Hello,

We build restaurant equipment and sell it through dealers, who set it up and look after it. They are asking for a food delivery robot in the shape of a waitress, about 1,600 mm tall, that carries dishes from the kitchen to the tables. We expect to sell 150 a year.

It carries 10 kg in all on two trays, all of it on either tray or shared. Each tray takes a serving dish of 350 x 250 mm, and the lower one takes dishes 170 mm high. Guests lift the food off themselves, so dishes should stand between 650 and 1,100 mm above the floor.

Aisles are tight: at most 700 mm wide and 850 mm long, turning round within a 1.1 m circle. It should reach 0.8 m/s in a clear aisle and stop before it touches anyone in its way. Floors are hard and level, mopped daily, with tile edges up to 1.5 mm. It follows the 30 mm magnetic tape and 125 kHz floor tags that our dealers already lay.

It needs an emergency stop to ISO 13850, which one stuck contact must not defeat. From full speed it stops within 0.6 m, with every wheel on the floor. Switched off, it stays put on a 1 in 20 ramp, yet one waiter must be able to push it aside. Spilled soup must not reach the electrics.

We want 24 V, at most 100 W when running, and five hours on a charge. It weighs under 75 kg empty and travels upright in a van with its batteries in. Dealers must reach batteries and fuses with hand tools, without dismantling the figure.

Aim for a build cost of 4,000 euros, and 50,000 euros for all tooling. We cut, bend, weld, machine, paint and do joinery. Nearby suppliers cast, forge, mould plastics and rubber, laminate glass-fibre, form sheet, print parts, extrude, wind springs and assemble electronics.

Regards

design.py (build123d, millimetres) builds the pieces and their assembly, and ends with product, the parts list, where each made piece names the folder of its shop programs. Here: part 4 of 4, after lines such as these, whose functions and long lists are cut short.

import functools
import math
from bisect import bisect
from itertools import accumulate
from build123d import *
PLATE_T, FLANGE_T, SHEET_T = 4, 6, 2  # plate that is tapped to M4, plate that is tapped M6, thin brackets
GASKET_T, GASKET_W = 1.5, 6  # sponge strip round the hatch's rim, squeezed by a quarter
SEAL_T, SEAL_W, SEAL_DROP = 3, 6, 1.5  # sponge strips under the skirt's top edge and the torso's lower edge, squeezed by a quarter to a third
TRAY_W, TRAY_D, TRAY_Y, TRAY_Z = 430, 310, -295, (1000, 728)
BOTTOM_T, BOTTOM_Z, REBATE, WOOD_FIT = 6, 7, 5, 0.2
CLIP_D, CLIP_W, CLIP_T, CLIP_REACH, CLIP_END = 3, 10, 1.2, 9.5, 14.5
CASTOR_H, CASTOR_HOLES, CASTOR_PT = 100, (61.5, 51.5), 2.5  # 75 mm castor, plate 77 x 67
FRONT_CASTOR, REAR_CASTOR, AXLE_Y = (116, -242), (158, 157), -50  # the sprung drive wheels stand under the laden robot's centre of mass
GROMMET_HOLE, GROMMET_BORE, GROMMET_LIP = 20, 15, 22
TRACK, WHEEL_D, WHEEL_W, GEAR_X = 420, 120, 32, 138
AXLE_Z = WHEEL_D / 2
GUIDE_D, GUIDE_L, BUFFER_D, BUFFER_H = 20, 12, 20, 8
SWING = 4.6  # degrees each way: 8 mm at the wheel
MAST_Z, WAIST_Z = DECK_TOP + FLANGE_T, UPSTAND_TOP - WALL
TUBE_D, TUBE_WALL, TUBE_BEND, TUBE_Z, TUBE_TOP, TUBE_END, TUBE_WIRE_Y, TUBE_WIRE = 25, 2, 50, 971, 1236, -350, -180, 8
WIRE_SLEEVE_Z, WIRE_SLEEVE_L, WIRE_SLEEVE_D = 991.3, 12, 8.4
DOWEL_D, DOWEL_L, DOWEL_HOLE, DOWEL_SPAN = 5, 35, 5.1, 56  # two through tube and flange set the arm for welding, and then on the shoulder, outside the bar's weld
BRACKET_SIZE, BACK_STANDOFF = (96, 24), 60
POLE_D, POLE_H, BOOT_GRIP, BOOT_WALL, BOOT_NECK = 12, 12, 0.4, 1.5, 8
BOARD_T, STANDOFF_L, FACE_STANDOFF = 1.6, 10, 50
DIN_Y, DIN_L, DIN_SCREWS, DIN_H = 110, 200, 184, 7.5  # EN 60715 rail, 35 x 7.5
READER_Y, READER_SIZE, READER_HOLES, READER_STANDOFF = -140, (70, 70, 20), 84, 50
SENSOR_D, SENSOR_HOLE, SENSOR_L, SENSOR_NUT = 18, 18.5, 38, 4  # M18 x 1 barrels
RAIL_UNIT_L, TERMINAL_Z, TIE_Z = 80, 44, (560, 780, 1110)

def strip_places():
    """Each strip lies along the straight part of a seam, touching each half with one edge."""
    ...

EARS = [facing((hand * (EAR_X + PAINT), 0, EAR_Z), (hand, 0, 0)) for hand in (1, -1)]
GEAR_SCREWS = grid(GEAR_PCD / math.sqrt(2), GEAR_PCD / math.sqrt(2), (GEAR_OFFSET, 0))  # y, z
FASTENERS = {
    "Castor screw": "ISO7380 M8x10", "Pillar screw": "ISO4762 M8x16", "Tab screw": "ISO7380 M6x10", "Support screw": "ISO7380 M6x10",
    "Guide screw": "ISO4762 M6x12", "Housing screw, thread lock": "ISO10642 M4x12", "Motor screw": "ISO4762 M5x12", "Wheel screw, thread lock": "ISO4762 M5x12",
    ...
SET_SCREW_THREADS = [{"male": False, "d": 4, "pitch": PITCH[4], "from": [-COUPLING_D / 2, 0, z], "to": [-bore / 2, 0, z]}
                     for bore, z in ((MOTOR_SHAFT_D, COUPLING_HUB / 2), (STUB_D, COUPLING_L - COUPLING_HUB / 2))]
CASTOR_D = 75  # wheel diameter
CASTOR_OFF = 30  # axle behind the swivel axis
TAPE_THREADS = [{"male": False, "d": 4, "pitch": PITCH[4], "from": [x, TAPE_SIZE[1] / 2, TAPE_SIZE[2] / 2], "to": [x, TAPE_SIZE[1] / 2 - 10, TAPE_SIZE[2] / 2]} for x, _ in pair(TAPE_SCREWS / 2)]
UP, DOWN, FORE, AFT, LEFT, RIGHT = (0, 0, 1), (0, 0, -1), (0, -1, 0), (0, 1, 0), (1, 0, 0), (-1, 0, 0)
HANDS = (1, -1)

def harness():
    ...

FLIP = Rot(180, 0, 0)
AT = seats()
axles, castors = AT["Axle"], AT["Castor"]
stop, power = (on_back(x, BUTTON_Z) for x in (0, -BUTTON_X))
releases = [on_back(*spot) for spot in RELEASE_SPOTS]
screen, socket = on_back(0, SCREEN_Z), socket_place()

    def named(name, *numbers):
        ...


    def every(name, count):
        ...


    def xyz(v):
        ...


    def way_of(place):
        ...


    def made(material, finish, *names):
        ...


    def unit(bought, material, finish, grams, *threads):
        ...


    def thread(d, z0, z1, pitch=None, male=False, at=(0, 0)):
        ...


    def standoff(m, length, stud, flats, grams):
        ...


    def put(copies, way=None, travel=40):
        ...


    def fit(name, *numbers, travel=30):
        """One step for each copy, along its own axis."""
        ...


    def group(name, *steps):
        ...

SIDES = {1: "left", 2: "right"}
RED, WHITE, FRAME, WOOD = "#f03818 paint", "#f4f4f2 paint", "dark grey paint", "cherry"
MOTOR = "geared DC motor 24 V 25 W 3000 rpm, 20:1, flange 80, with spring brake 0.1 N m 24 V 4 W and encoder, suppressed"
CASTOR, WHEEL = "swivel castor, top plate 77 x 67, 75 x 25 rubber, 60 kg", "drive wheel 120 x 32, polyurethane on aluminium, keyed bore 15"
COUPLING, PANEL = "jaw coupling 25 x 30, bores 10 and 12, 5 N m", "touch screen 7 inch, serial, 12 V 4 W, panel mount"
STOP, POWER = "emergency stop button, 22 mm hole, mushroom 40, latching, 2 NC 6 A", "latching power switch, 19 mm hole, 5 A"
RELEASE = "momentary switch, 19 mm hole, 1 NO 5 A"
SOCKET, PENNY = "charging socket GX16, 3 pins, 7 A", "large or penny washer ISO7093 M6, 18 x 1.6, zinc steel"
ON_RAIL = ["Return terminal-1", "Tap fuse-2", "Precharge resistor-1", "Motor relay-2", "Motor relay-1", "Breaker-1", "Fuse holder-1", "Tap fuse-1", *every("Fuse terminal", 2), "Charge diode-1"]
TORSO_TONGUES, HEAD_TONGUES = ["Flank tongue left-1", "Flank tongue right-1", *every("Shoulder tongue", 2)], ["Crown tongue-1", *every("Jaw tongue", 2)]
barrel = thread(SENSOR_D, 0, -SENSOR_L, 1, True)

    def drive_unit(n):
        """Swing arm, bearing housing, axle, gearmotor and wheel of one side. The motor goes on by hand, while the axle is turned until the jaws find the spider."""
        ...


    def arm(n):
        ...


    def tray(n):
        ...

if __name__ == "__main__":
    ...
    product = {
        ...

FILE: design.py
        "pieces": {
            **made("ABS", RED, "Skirt front", "Skirt back", "Hatch", "Torso front", "Torso back"),
            **made("ABS", WHITE, "Waist band", "Head front", "Head back", "Arm half left", "Arm half right"),
            **made("ABS", "white plastic", "Seam strip"),
            **made("acrylic", "#1b2450 plastic", "Visor"),
            **made("PA12", "white plastic", "Chest block", "Seam block left", "Seam block right", "Flank tongue left", "Flank tongue right", "Shoulder tongue", "Crown tongue", "Jaw tongue",
                   "Sensor wedge"),
            **made("ABS", "#d4d6dc plastic", "Ear cap"),
            **made("mild steel S235", WHITE, "Neck foot", "Neck tube", "Chin plate"),
            **made("rubber", "black rubber", "Arm saddle"),
            **made("foam", "black rubber", "Battery pad"),
            **made("cherry", WOOD, "End rim", "Long rim"),
            **made("plywood", WOOD, "Tray bottom"),
            **made("stainless steel 304", "stainless steel", "Rack side", "Upper bar", "Lower bar", "Tray rail", "Sensor hanger", "Range hanger"),
            **made("mild steel S235", FRAME, "Chassis plate", "Middle deck", "Top deck", "Swing arm left", "Swing arm right", "Pivot tube", "Mast foot", "Lower mast", "Waist plate", "Waist flange",
                   "Upper mast", "Shoulder bar", "Shoulder plate", "Torso bracket", "Arm flange", "Arm tube", "Arm post"),
            **made("mild steel S235", "zinc steel", "Skirt tab", "Pivot support", "Battery strap", "Battery stop", "Socket bracket", "Wheel washer"),
            **made("free-cutting steel 11SMnPb30", "zinc steel", "Lower pillar", "Upper pillar", "Axle spacer"),
            **made("steel C45", "blackened steel", "Axle", "Pivot pin"),
            **made("aluminium 6061-T6", "aluminium", "Bearing housing", "Spring guide"),
            **made("aluminium 5052-H32", "aluminium", "Head bracket", "Tape bracket"),
            **made("spring steel", "blackened steel", "Spring"),
            **made("FR4", "green", "Main board", "Driver board"),
            **made("FR4", "black", "Face board"),
            **{name: {"bought": size} for name, size in FASTENERS.items()},
            "Bearing inner ring": {"bought": "BEARING 6202"},
            "Bearing outer ring": {"bought": "BEARING 6202"},
            "Buffer": {"bought": f"FOOT {BUFFER_D}x{BUFFER_H}"},
            "Gearmotor": unit(MOTOR, "aluminium", "black paint", 1840, *[thread(5, 0, -12, at=(z, y)) for y, z in GEAR_SCREWS]),
            "Motor brake": unit(MOTOR, "steel", "blackened steel", 240),
            "Gearmotor shaft": unit(MOTOR, "steel", "steel", 30),
            "Motor hub": unit(COUPLING, "aluminium", "aluminium", 13, SET_SCREW_THREADS[0]),
            "Axle hub": unit(COUPLING, "aluminium", "aluminium", 12, SET_SCREW_THREADS[1]),
            "Coupling spider": unit(COUPLING, "TPU", "red plastic", 3),
            "Wheel centre": unit(WHEEL, "aluminium", "aluminium", 220),
            "Tyre": unit(WHEEL, "polyurethane", "#b3402a plastic", 110),
            "Wheel key": unit("parallel key DIN6885 A 5 x 5 x 16, steel C45", "steel C45", "steel", 3),
            **{name: unit(PENNY, "zinc steel", "zinc steel", 2.8) for name in ("Skirt washer", "Back washer", "Tab washer", "Post washer")},
            "Rack washer": unit("thick washer DIN 7349 M6, 17 x 3, stainless", "stainless steel 304", "stainless steel", 4.6),
            "Helmet washer": {"bought": "DIN137 M3"},
            "Visor washer": {"bought": "NYLON M3", "finish": "black plastic"},
            "Chest shim": unit("shim rings DIN 988 6 x 12, a stack of four 0.5 thick", "steel", "steel", 1.3),
            "Arm dowel": {"bought": f"ISO2338 {DOWEL_D}x{DOWEL_L}"},
            **{name: unit(f"self-adhesive closed-cell EPDM sponge strip {SEAL_W} x {SEAL_T}", "EPDM foam", "light grey rubber", 2) for name in ("Waist seal", "Torso seal")},
            "Hatch seal": unit(f"self-adhesive closed-cell EPDM sponge strip {GASKET_W} x {GASKET_T}", "EPDM foam", "black rubber", 2),
            "Pole boot": unit(f"insulating boot for a battery terminal, {POLE_D} mm", "rubber", "black rubber", 2),
            "Lead clip": {**unit(f"nylon P-clip {CLIP_D} mm, {CLIP_W} wide, M4, black", "pa6", "black plastic", 0.5), "flexible": True},
            "Rack grommet": {**unit("rubber grommet for a 12 mm hole, 12 x 8, 2 mm panel", "rubber", "black rubber", 0.95), "flexible": True},
            "Lead plug": unit("in-line connector, 5 ways, keyed and latching, crimp contacts, in an adhesive holder", "pa66", "black plastic", 2),
            "Tab nut": {"bought": "CLINCH M6"},
            "Wave washer": {"bought": "DIN137 M4"},
            "Tab pad": unit("self-adhesive rubber washer 6 x 18 x 2", "rubber", "black rubber", 0.5),
            "Pivot bush": unit("flanged plain bush 12 x 14 x 12, flange 20, plastic", "acetal (POM)", "grey plastic", 1),
            "Pin circlip": {**unit("shaft circlip DIN 471 12 x 1, groove 11.5 x 1.1", "spring steel", "blackened steel", 0.6), "flexible": True},
            "Bore circlip": {**unit("bore circlip DIN 472 35 x 1.5, groove 37 x 1.6", "spring steel", "blackened steel", 3.5), "flexible": True},
            "Castor plate": unit(CASTOR, "zinc steel", "zinc steel", 153),
            "Castor fork": unit(CASTOR, "zinc steel", "zinc steel", 194),
            "Castor wheel": unit(CASTOR, "rubber", "grey", 92),
            **{name: unit(f"open rubber grommet {GROMMET_BORE} x {GROMMET_HOLE} x {GROMMET_LIP}, groove {t}", "rubber", "black rubber", 2) for name, t in (("Plate grommet", PLATE_T), ("Thick grommet", FLANGE_T))},
            "Arm grommet": unit(f"rubber sleeve grommet 5 x {WIRE_SLEEVE_L}, for a hole of {TUBE_WIRE}", "rubber", "black rubber", 0.6),
            "Cable tie": {**unit("cable tie 4.8 x 250, nylon, 220 N", "pa66", "black plastic", 1.6), "flexible": True},
            "Rivet nut": unit("blind rivet nut M4, flat head, sheet 0.5-3, steel", "zinc steel", "zinc steel", 1.4, thread(4, -5.5, -10)),
            "Board standoff": standoff(3, STANDOFF_L, 6, 5.5, 2.2),
            "Face standoff": standoff(3, FACE_STANDOFF, 6, 5.5, 11),
            "Reader standoff": standoff(4, READER_STANDOFF, 8, 7, 17),
            "Back standoff": unit(f"hexagon standoff M6 x {BACK_STANDOFF}, female-female, 10 across flats, brass", "brass", "brass", 39, thread(6, 0, 12), thread(6, BACK_STANDOFF, BACK_STANDOFF - 12)),
            "Battery": unit("sealed lead-acid battery 12 V 22 Ah, 181 x 77 x 167", "ABS", "black plastic", 6300),
            "Mounting rail": unit(f"top-hat rail EN 60715 35 x 7.5, {DIN_L} long", "zinc steel", "zinc steel", 67),
            "Fuse holder": unit("fuse holder with fuse 10 x 38, 15 A, with rail clip", "pa66", "grey plastic", 60),
            "Fuse terminal": unit("fuse terminal with fuse 5 x 20, 5 A, with rail clip", "pa66", "black plastic", 20),
            "Breaker": unit("circuit breaker, one pole, DC 10 A, with rail clip", "pa66", "white plastic", 110),
            "Motor relay": unit("relay with force-guided contacts EN 61810-3, coil 12 V 0.8 W, 2 NO + 2 NC, 24 V DC 10 A, with rail clip", "pa66", "blue plastic", 100),
            "Precharge resistor": unit("wirewound resistor 47 ohm 15 W in a component terminal, with rail clip", "pa66", "grey plastic", 35),
            "Tap fuse": unit("fuse terminal with fuse 5 x 20, 1 A, with rail clip", "pa66", "black plastic", 20),
            "Charge diode": unit("diode terminal, Schottky 45 V 10 A, with rail clip", "pa66", "grey plastic", 18),
            "Return terminal": unit("distribution terminal, 8 ways, 32 A, with rail clip", "pa66", "black plastic", 45),
            "Converter 12 V": unit("potted DC converter 24 V to 12 V 3 A", "aluminium", "aluminium", 60),
            "Converter 5 V": unit("potted DC converter 24 V to 5 V 3 A", "aluminium", "aluminium", 60),
            "Voice module": unit("voice playback module, serial, 5 V, amplifier 2 x 1 W", "FR4", "blue", 12),
            "Radio module": unit("radio module 2.4 GHz, serial, 5 V, with aerial", "FR4", "blue", 18),
            "Tape sensor": unit("magnetic tape guide sensor, analogue output, 12 V 1 W", "aluminium", "black paint", 190, *TAPE_THREADS),
            "Tag reader": unit("RFID floor tag reader 125 kHz, Wiegand, 12 V 1 W", "ABS", "black plastic", 110),
            "Ultrasonic sensor": unit("ultrasonic sensor M18 x 1, 300 kHz, beam 10 deg, 0.05 to 0.8 m, NPN, 12 V 0.3 W", "PBT", "#9aa0a8 plastic", 25, barrel),
            "Range sensor": unit("ultrasonic range sensor M18 x 1, 40 kHz, beam 40 deg, 0.2 to 1.5 m, trigger and echo, 12 V 0.3 W", "PBT", "black plastic", 25, barrel),
            "Infrared sensor": unit("infrared obstacle sensor M18 x 1, NPN, 12 V 0.3 W", "PBT", "black plastic", 22, barrel),
            "Sensor nut": unit("thin panel nut M18x1, hexagon 24, 4 thick, brass", "brass", "nickel", 8.7, thread(SENSOR_D, 0, SENSOR_NUT, 1)),
            "Touch screen": unit(PANEL, "ABS", "black plastic", 380),
            "Screen glass": unit(PANEL, "glass", "#16324f plastic", 30),
            "Speaker": unit("flat loudspeaker 40 mm, 8 ohm, 1 W", "zinc steel", "black", 11),
            "Emergency stop body": unit(STOP, "pa6", "yellow plastic", 14, thread(22, -0.5, -13, 1.5, True)),
            "Emergency stop head": unit(STOP, "pa6", "red plastic", 14),
            "Emergency stop contacts": unit(STOP, "pa6", "grey plastic", 28),
            "Emergency stop nut": unit(STOP, "pa6", "grey plastic", 4, thread(22, 0, 6, 1.5)),
            **{f"{name} {part}": unit(switch, *words) for name, switch in (("Power switch", POWER), ("Brake release", RELEASE)) for part, *words in (
                ("body", "stainless steel 304", "stainless steel", 22, thread(19, 0, -16, 1, True)), ("button", "stainless steel 304", "stainless steel", 3.6),
                ("nut", "brass", "nickel", 4.2, thread(19, 0, 3, 1)))},
            "Charge socket": unit(SOCKET, "zinc alloy, nickel plated", "nickel", 12, thread(16, 0, 11.5, 1, True)),
            "Socket nut": unit(SOCKET, "brass", "nickel", 1.4, thread(16, 0, 2, 1)),
            "Scarf": unit("silk scarf 500 x 500, folded to a band", "fabric", "#cfc8ec fabric", 20),
            "Label": {**unit("self-adhesive vinyl label 104 x 170", "PVC", "#f2d414 plastic", 5), "flexible": True},
        },
        "bodies": {
            "frame": ["Chassis plate-1"],
            **{f"{side} swing": [f"Swing arm {side}-1"] + [f"{name}-{n}" for name in ("Pivot tube", "Spring guide", "Guide screw", "Gearmotor", "Motor brake", "Bearing housing", "Bore circlip")]
               + [f"{name}-{k}" for name in ("Pivot bush", "Bearing outer ring") for k in (2 * n - 1, 2 * n)]
               + [f"{name}-{k}" for name in ("Motor screw", "Housing screw, thread lock") for k in range(4 * n - 3, 4 * n + 1)] for n, side in SIDES.items()},
            **{f"{side} wheel": [f"{name}-{n}" for name in ("Axle", "Axle spacer", "Gearmotor shaft", "Motor hub", "Coupling spider", "Axle hub", "Wheel key", "Wheel centre", "Tyre",
                                                            "Wheel washer", "Wheel screw, thread lock")]
               + [f"{name}-{k}" for name in ("Bearing inner ring", "Coupling screw") for k in (2 * n - 1, 2 * n)] for n, side in SIDES.items()},
            **{f"castor fork {n}": [f"Castor fork-{n}"] for n in range(1, 5)},
            **{f"castor wheel {n}": [f"Castor wheel-{n}"] for n in range(1, 5)},
            "stop head": ["Emergency stop head-1"],
            "power button": ["Power switch button-1"],
            **{f"release button {n}": [f"Brake release button-{n}"] for n in (1, 2)},
        },
        "joins": [
            # MIG fillets on the steel frame, TIG on the stainless rack
            *[[f"Swing arm {side}-1", f"Pivot tube-{n}", "weld"] for n, side in SIDES.items()],
            *[["Lower mast-1", other, "weld"] for other in ("Mast foot-1", "Waist plate-1")],
            *[["Upper mast-1", other, "weld"] for other in ("Waist flange-1", "Shoulder bar-1", *every("Torso bracket", 3))],
            *[["Shoulder bar-1", other, "weld"] for other in every("Shoulder plate", 2)],
            *[["Neck tube-1", other, "weld"] for other in ("Neck foot-1", "Chin plate-1")],
            *[[f"Arm tube-{n}", other, "weld"] for n in SIDES for other in (f"Arm flange-{n}", *named("Arm post", 2 * n - 1, 2 * n))],
            *[[f"{bar}-{k}", other, "weld"] for bar, rails in (("Upper bar", (1, 2)), ("Lower bar", (3, 4))) for k in (1, 2) for other in every("Rack side", 2) + named("Tray rail", *rails)],
            *[["Upper bar-1", other, "weld"] for other in every("Sensor hanger", 2)],
            *[["Lower bar-1", other, "weld"] for other in every("Range hanger", 2)],
            *[[f"Pivot bush-{k}", f"Pivot tube-{(k + 1) // 2}", "press"] for k in range(1, 5)],
            *[[f"Bearing inner ring-{k}", f"Axle-{(k + 1) // 2}", "press"] for k in range(1, 5)],
            *[[f"Arm dowel-{k}", f"Arm flange-{(k + 1) // 2}", "press"] for k in range(1, 5)],
            *[[f"Arm grommet-{n}", f"Arm tube-{n}", "press"] for n in SIDES],
            *[[f"Tab nut-{k}", f"Skirt tab-{k}", "press"] for k in range(1, 7)],
            *[[f"Pole boot-{k}", f"Battery-{(k + 1) // 2}", "press"] for k in range(1, 5)],
            # The knurled inserts are melted in with a hot tip, not pressed cold
            *[[insert, "Chest block-1", "press"] for insert in every("Chest insert", 2)],
            *[[f"Seam insert-{n}", f"Seam block {side}-1", "press"] for n, side in SIDES.items()],
            *[[insert, f"Flank tongue {side}-1", "press"] for n, side in SIDES.items() for insert in named("Seam insert", 2 * n + 1, 2 * n + 2)],
            *[[nut, "Skirt back-1", "crimp"] for nut in every("Rivet nut", 10)],
            *[[device, "Mounting rail-1", "clamp"] for device in ON_RAIL],
            # Methacrylate glue on the shells, polyurethane on the saddles and speakers, waterproof PVA in the trays; pads, buffers, seals, plug holders and label are self-adhesive
            *[[part, "Skirt front-1", "glue"] for part in (*every("Seam strip", 2), "Seam block left-1", "Seam block right-1")],
            *[[part, "Torso front-1", "glue"] for part in ("Chest block-1", *TORSO_TONGUES)],
            *[[part, "Head back-1", "glue"] for part in HEAD_TONGUES],
            *[[seal, "Waist band-1", "glue"] for seal in ("Waist seal-1", "Torso seal-1")],
            ["Hatch seal-1", "Hatch-1", "glue"],
            *[[f"Lead plug-{k}", "Shoulder bar-1" if k < 3 else "Upper bar-2", "glue"] for k in range(1, 5)],
            *[[f"Arm half left-{n}", f"Arm half right-{n}", "glue"] for n in SIDES],
            *[[f"Arm saddle-{k + 1}", other, "glue"] for k in range(8) for other in (f"Arm tube-{k // 4 + 1}", f"Arm half {SIDES[k // 2 % 2 + 1]}-{k // 4 + 1}")],
            *[[f"Speaker-{n}", f"Ear cap-{n}", "glue"] for n in SIDES],
            *[[f"End rim-{k}", other, "glue"] for n in (1, 2) for k in (2 * n - 1, 2 * n) for other in (f"Tray bottom-{n}", *named("Long rim", 2 * n - 1, 2 * n))],
            *[[buffer, "Chassis plate-1", "glue"] for buffer in every("Buffer", 4)],
            *[[f"Tab pad-{k}", f"Skirt tab-{k}", "glue"] for k in range(1, 7)],
            *[[pad, "Battery strap-1", "glue"] for pad in every("Battery pad", 3)],
            ["Screen glass-1", "Touch screen-1", "glue"],
            ["Label-1", "Skirt front-1", "glue"],
            *[[f"End rim-{k}", f"Tray rail-{k}", "rests"] for k in range(1, 5)],
            *[[f"Cable tie-{k}", "Lower mast-1" if z < WAIST_Z else "Upper mast-1", "tie"] for k, z in enumerate(TIE_Z, 1)],
            ["Scarf-1", "Neck tube-1", "tie"],
        ],
        "joints": [
            *[{"name": f"{side} suspension", "type": "hinge", "on": "frame", "moves": f"{side} swing", "at": xyz(AT["Pivot bush"][2 * n - 2].position), "axis": [1, 0, 0],
               "range": [-SWING, SWING]} for n, side in SIDES.items()],
            *[{"name": f"{side} wheel", "type": "hinge", "on": f"{side} swing", "moves": f"{side} wheel", "at": [HANDS[n - 1] * TRACK / 2, AXLE_Y, AXLE_Z], "axis": [1, 0, 0]} for n, side in SIDES.items()],
            *[{"name": f"castor swivel {n}", "type": "hinge", "on": "frame", "moves": f"castor fork {n}", "at": xyz(at.position), "axis": [0, 0, 1]} for n, at in enumerate(castors, 1)],
            *[{"name": f"castor wheel {n}", "type": "hinge", "on": f"castor fork {n}", "moves": f"castor wheel {n}", "at": xyz((at * Pos(-CASTOR_OFF, 0, CASTOR_D / 2 - CASTOR_H)).position), "axis": [1, 0, 0]}
              for n, at in enumerate(castors, 1)],
            {"name": "emergency stop", "type": "slide", "on": "frame", "moves": "stop head", "at": xyz(stop.position), "axis": list(FORE), "range": [0, 5]},
            {"name": "power switch", "type": "slide", "on": "frame", "moves": "power button", "at": xyz(power.position), "axis": list(FORE), "range": [0, 2.5]},
            *[{"name": f"brake release {n}", "type": "slide", "on": "frame", "moves": f"release button {n}", "at": xyz(at.position), "axis": list(FORE), "range": [0, 2.5]}
              for n, at in enumerate(releases, 1)],
        ],
        "stops": [{"joint": f"{side} suspension", "at": at, "between": [f"Swing arm {side}-1", f"Buffer-{k}"]} for n, side in SIDES.items() for at, k in ((-SWING, n), (SWING, n + 2))],
        "springs": [{"copy": f"Spring-{n}", "from": [f"{side} swing", xyz(AT["Spring guide"][n - 1].position)], "to": ["frame", xyz(AT["Spring guide"][n + 1].position)]} for n, side in SIDES.items()],
        "drives": [{"joint": f"{side} wheel", "by": [f"Gearmotor-{n}", f"Gearmotor shaft-{n}"], "rated": 1.47, "peak": 2.7, "speed": 900, "brake": True} for n, side in SIDES.items()],
        "rolls": {"along": list(FORE), "wheels": [[f"{side} wheel", f"Tyre-{n}"] for n, side in SIDES.items()] + [[f"castor wheel {n}", f"Castor wheel-{n}"] for n in range(1, 5)]},
        "tools": [{"on": "Tray bottom-1", "at": [0, TRAY_Y, TRAY_Z[0] + BOTTOM_Z + BOTTOM_T], "payload_kg": 10}],
        "carries": [{"on": [f"Tray bottom-{n}"], "newtons": 100} for n in (1, 2)],  # the rated 10 kg may stand on either tray, or be shared
        # Rails   24 V: two 12 V 22 Ah blocks in series, 15 A fuse, 10 A breaker, 2.5 mm2 leads. Four branches leave the breaker:
        #         motors, through a contact of each relay in series to both driver boards, 3.2 A peak each; a 1 A fuse behind the second relay feeds the BUS sense core;
        #         brakes, through a 1 A fuse and another contact of each relay, 0.17 A each in 0.5 mm2 cores; the same fuse feeds the release buttons and the PACK sense core;
        #         charge socket, through a 5 A fuse and a diode, which leaves its pins dead; the charger's plug grounds the third pin, which bars driving;
        #         logic, through a 5 A fuse and the power switch to both converters, 0.7 A in 0.5 mm2 cores.
        #         12 V 3 A: converter to main board; from there screen, sensors and relay coils, 0.9 A in all.
        #         5 V 3 A: converter to voice module and face board, 0.7 A. The main board makes its own 5 V for logic, radio and encoders.
        # Motors  each on the H-bridge of its driver board; its encoder and the voltage of the bridge's shunt go on to the main board with the drive signals.
        #         A push of 20 N over the running drag, or a wheel that stalls, counts as contact: the controller stops and lets both relays go.
        # Start   the first relay closes, and BUS must stay below 5 V, or the third is stuck. Then the third, 12 V 1 A on the main board, fills the drivers' 440 uF through 47 ohm and the BUS core,
        #         with 0.55 A at most. After 0.15 s, and with BUS within 1 V of PACK, the second closes and the third opens.
        #         No start begins unless both NC mirror contacts, in series, read shut: so a welded contact bars the next start.
        # Stop    each of the button's two NC contacts lies in series with one relay's coil, the second's also with the third relay's, and either of the first two cuts both drives and drops both brakes; the logic stays on. There are no fans.
        # Brakes  2 x 0.1 N m x 20 at the wheels give 67 N: the laden robot stops from 0.94 m/s in 0.4 m, and stays on a slope of 1 in 12. They have contacts of their own,
        #         so that a coasting motor cannot feed them, and they also drop when the power switch is off or the controller lets the relays go.
        # Release while both are held, the two buttons beside the stop, in series, lift both brakes straight from the battery, with the stop pressed or the power off; the drives stay dead,
        #         and 20 N push the robot. The controller ends service at 22 V, which leaves the brakes their 0.33 A for hours.
        # Inputs  tape sensor and tag reader on "floor", three skirt sensors on "hem", the infrared and the range sensor of each side on its "hand". No plug fits the socket of an unlike circuit.
        # Sensing the range sensors fire in turn. An echo within 1.3 m, 1.2 m ahead of the trays, slows the robot to 0.3 m/s, and one within 0.45 m stops it.
        #         The waist sensor is set to 0.35 m: it only tells that tall dishes still stand on the lower tray, and has no say in driving.
        # Grey cables and those of the motors hold several cores, and their plugs and terminals are not drawn
        "cables": harness(),
        "order": [
            *drive_unit(1), *drive_unit(2), arm(1), arm(2), tray(1), tray(2),
            group("tape sensor", put("Tape bracket-1"), put("Tape sensor-1", FORE), *fit("Bracket screw", 1, 2)),
            group("middle deck", put("Middle deck-1"), put(every("Plate grommet", 3), UP), put(every("Upper pillar", 4), UP), *fit("Pillar screw", 5, 6, 7, 8), *fit("Spring guide", 3, 4),
                  *fit("Guide screw", 3, 4)),
            group("top deck", put("Mast foot-1"), put("Lower mast-1", UP), put("Waist plate-1", UP), put("Top deck-1", DOWN), *fit("Mast screw"), *fit("Mast nut"),
                  put(named("Plate grommet", 4, 5, 6, 7, 8) + named("Thick grommet", 2, 3), UP)),
            group("hatch", put("Hatch-1"), put("Hatch seal-1", FORE)),
            group("strap", put("Battery strap-1"), put("Battery pad-1", DOWN), put("Battery pad-2", RIGHT), put("Battery pad-3", LEFT)),
            group("rail", put("Mounting rail-1"), *[put(device, LEFT, 190) for device in ON_RAIL]),
            *[group(f"{side} block", put(f"Seam block {side}-1"), *fit("Seam insert", n)) for n, side in SIDES.items()],
            group("front skirt", put("Skirt front-1"), *[put(f"Seam strip-{n}", way_of(at)) for n, at in enumerate(strip_places(), 1)], put("@left block", RIGHT), put("@right block", LEFT),
                  *fit("Sensor wedge", 1, 3, 4), *fit("Ultrasonic sensor", 1, travel=45), *fit("Infrared sensor", 1, 2, travel=45), *fit("Sensor wedge", 5, 7, 8, travel=40),
                  *fit("Sensor nut", 1, 3, 4, travel=40)),
            group("back skirt", put("Skirt back-1"), *fit("Rivet nut")),
            group("socket", put("Socket bracket-1"), put("Charge socket-1", way_of(socket * FLIP)), put("Socket nut-1", way_of(socket))),
            *[group(f"tab {k}", put(f"Skirt tab-{k}"), *fit("Tab nut", k), *fit("Tab pad", k)) for k in range(1, 7)],
            group("upper mast", put("Waist flange-1"), put("Upper mast-1", UP), put("Shoulder bar-1", UP), *fit("Shoulder plate"), *fit("Torso bracket"), *fit("Back standoff"), *fit("Standoff screw"),
                  *fit("Lead plug", 1, 2)),
            group("neck", put("Neck foot-1"), put("Neck tube-1", UP), put("Chin plate-1", UP), put("Plate grommet-9", DOWN), put("Plate grommet-10", UP)),
            *[group(f"{side} tongue", put(f"Flank tongue {side}-1"), *fit("Seam insert", 2 * n + 1, 2 * n + 2)) for n, side in SIDES.items()],
            group("chest", put("Chest block-1"), *fit("Chest insert"), put("Torso front-1", FORE, 130), put("@left tongue", AFT), put("@right tongue", AFT), put(every("Shoulder tongue", 2), AFT)),
            group("helmet back", put("Head back-1"), put(HEAD_TONGUES, FORE)),
            group("back", put("Torso back-1"), put(["Touch screen-1", "Screen glass-1"], AFT), *fit("Screen screw"), *fit("Screen nut"), put(["Emergency stop body-1", "Emergency stop head-1"], AFT),
                  put("Emergency stop nut-1", FORE), put("Emergency stop contacts-1", FORE), put(["Power switch body-1", "Power switch button-1"], AFT, 45), put("Power switch nut-1", FORE),
                  *[step for n in (1, 2) for step in (put([f"Brake release body-{n}", f"Brake release button-{n}"], AFT, 45), put(f"Brake release nut-{n}", FORE))]),
            group("face", put("Head front-1"), put("Visor-1", FORE, 90), *fit("Visor washer"), *fit("Visor screw"), *fit("Visor nut", travel=12)),
            *[group(f"{side} ear", put(f"Ear cap-{n}"), put(f"Speaker-{n}", way_of(EARS[n - 1] * FLIP))) for n, side in SIDES.items()],
            group("rack", put("Rack side-1"), put(every("Upper bar", 2), UP), put(every("Lower bar", 2), DOWN), put("Rack side-2", RIGHT), put(every("Tray rail", 4), UP, 20), *fit("Sensor hanger"),
                  put(every("Range hanger", 2), DOWN), *fit("Infrared sensor", 3, 4, travel=45), *fit("Range sensor", travel=45), *fit("Sensor nut", 5, 6, 7, 8, travel=40), *fit("Lead plug", 3, 4),
                  *fit("Rack grommet", travel=10), *fit("Lead clip"), *fit("Clip screw"), *fit("Clip nut", travel=12)),
            put("Chassis plate-1"), put("Thick grommet-1", UP), put(every("Lower pillar", 4), UP), *fit("Pillar screw", 1, 2, 3, 4),
            *[put([f"Castor {part}-{n}" for part in ("plate", "fork", "wheel")], DOWN) for n in range(1, 5)], *fit("Castor screw", travel=15),
            *[put(f"@tab {k}", UP) for k in range(1, 7)], *fit("Tab washer"), *fit("Tab screw"), put("@socket", UP), *fit("Socket screw", travel=12),
            put(every("Pivot support", 2), DOWN), *fit("Support screw"), put(every("Buffer", 4), DOWN),
            put("@tape sensor", DOWN), *fit("Bracket screw", 3, 4), *fit("Reader standoff"), put("Tag reader-1", DOWN), *fit("Reader screw"),
            put("@left drive", DOWN, 130), put("@right drive", DOWN, 130), *fit("Pivot pin", travel=85), *fit("Pin circlip", travel=10),
            put(every("Spring", 2), UP), put("@middle deck", UP, 60), *fit("Pillar screw", 9, 10, 11, 12),
            *fit("Board standoff", *range(1, 9)), put(every("Driver board", 2), UP), *fit("Board screw", *range(1, 9)), put(["Converter 12 V-1", "Converter 5 V-1"], UP), *fit("Converter screw"),
            put(every("Battery stop", 2), UP), *fit("Battery screw", 1, 2, 3, 4), put("Battery-1", UP), put("Battery-2", UP), put("@strap", UP, 180),
            *fit("Battery screw", 5, 6), *fit("Pole boot"), put("@top deck", UP), *fit("Pillar screw", 13, 14, 15, 16),
            *fit("Board standoff", *range(9, 19)), put(["Main board-1", "Voice module-1", "Radio module-1"], UP), *fit("Board screw", *range(9, 19)),
            put("@rail", UP), *fit("Rail screw"),
            *[{"put": [f"Cable tie-{k}"], "in_place": "tied"} for k, z in enumerate(TIE_Z, 1) if z < WAIST_Z],
            put("Waist band-1", UP, 100), *fit("Wave washer", 1, 2, 3, 4), *fit("Band screw"), *fit("Sensor wedge", 2), *fit("Ultrasonic sensor", 2, travel=45),
            *[{"put": [ring], "path": [[SENSOR_L * c for c in way_of(AT["Sensor nut"][1])], [0, 0, -100], [0, -300, 0]]} for ring in ("Sensor wedge-6", "Sensor nut-2")],
            *[{"put": [seal], "in_place": "wound"} for seal in ("Waist seal-1", "Torso seal-1")],
            put("@front skirt", FORE, 370), *fit("Skirt washer", 1, 2, 6), *fit("Skirt screw", 1, 2, 6),
            put("@upper mast", UP), *fit("Waist screw"), *[{"put": [f"Cable tie-{k}"], "in_place": "tied"} for k, z in enumerate(TIE_Z, 1) if z > WAIST_Z],
            put("@left arm", LEFT), put("@right arm", RIGHT), *fit("Shoulder screw"), put("@neck", UP), *fit("Neck screw"),
            put(every("Chest shim", 2), FORE), put("@chest", FORE, 480), *fit("Chest screw"), put("@back", AFT, 120), *fit("Back washer"), *fit("Back screw"),
            *fit("Wave washer", 17, 18, 19, 20), *fit("Seam screw", 3, 4, 5, 6),
            put("Head bracket-1", UP), *fit("Head screw"), *fit("Plate grommet", 11, 12, 13), *fit("Face standoff"), put("Face board-1", FORE), *fit("Board screw", 19, 20, 21, 22),
            put("@helmet back", AFT, 150), *fit("Helmet washer", 3, 4, 5, 6), *fit("Helmet screw", 3, 4, 5, 6),
            put("@face", FORE, 150), *fit("Helmet washer", 1, 2, 7, 8), *fit("Helmet screw", 1, 2, 7, 8), put("@left ear", LEFT), put("@right ear", RIGHT), *fit("Ear screw"),
            *fit("Post washer"), {"put": ["@rack"], "path": [[0, 0, 5], [0, -320, 0]]}, *fit("Rack washer"), *fit("Rack screw"),
            put("@tray 1", UP), {"put": ["@tray 2"], "path": [[0, 0, 20], [0, -340, 0]]},
            # The skirt's back half goes on last: it carries no lead, and five screws take it off again and open the whole base
            put("@back skirt", AFT, 320), *fit("Skirt washer", 3, 4, 5), *fit("Skirt screw", 3, 4, 5), *fit("Wave washer", 15, 16), *fit("Seam screw", 1, 2),
            put("@hatch", AFT), *fit("Wave washer", *range(5, 15)), *fit("Hatch screw"), put("Label-1", FORE), {"put": ["Scarf-1"], "in_place": "tied"},
        ],
        "show": [
            {"move": {"power switch": 2.5}, "seconds": 0.4}, {"light": True, "seconds": 0.4},
            {"move": {"roll": 700}, "seconds": 2.4}, {"light": True, "seconds": 1}, {"move": {"roll": 1200}, "seconds": 2},
        ],
        "spec": {"grams": 57000, "size": [None, None, 1600], "volts": 24, "watts": 100, "run_hours": 5},
    }
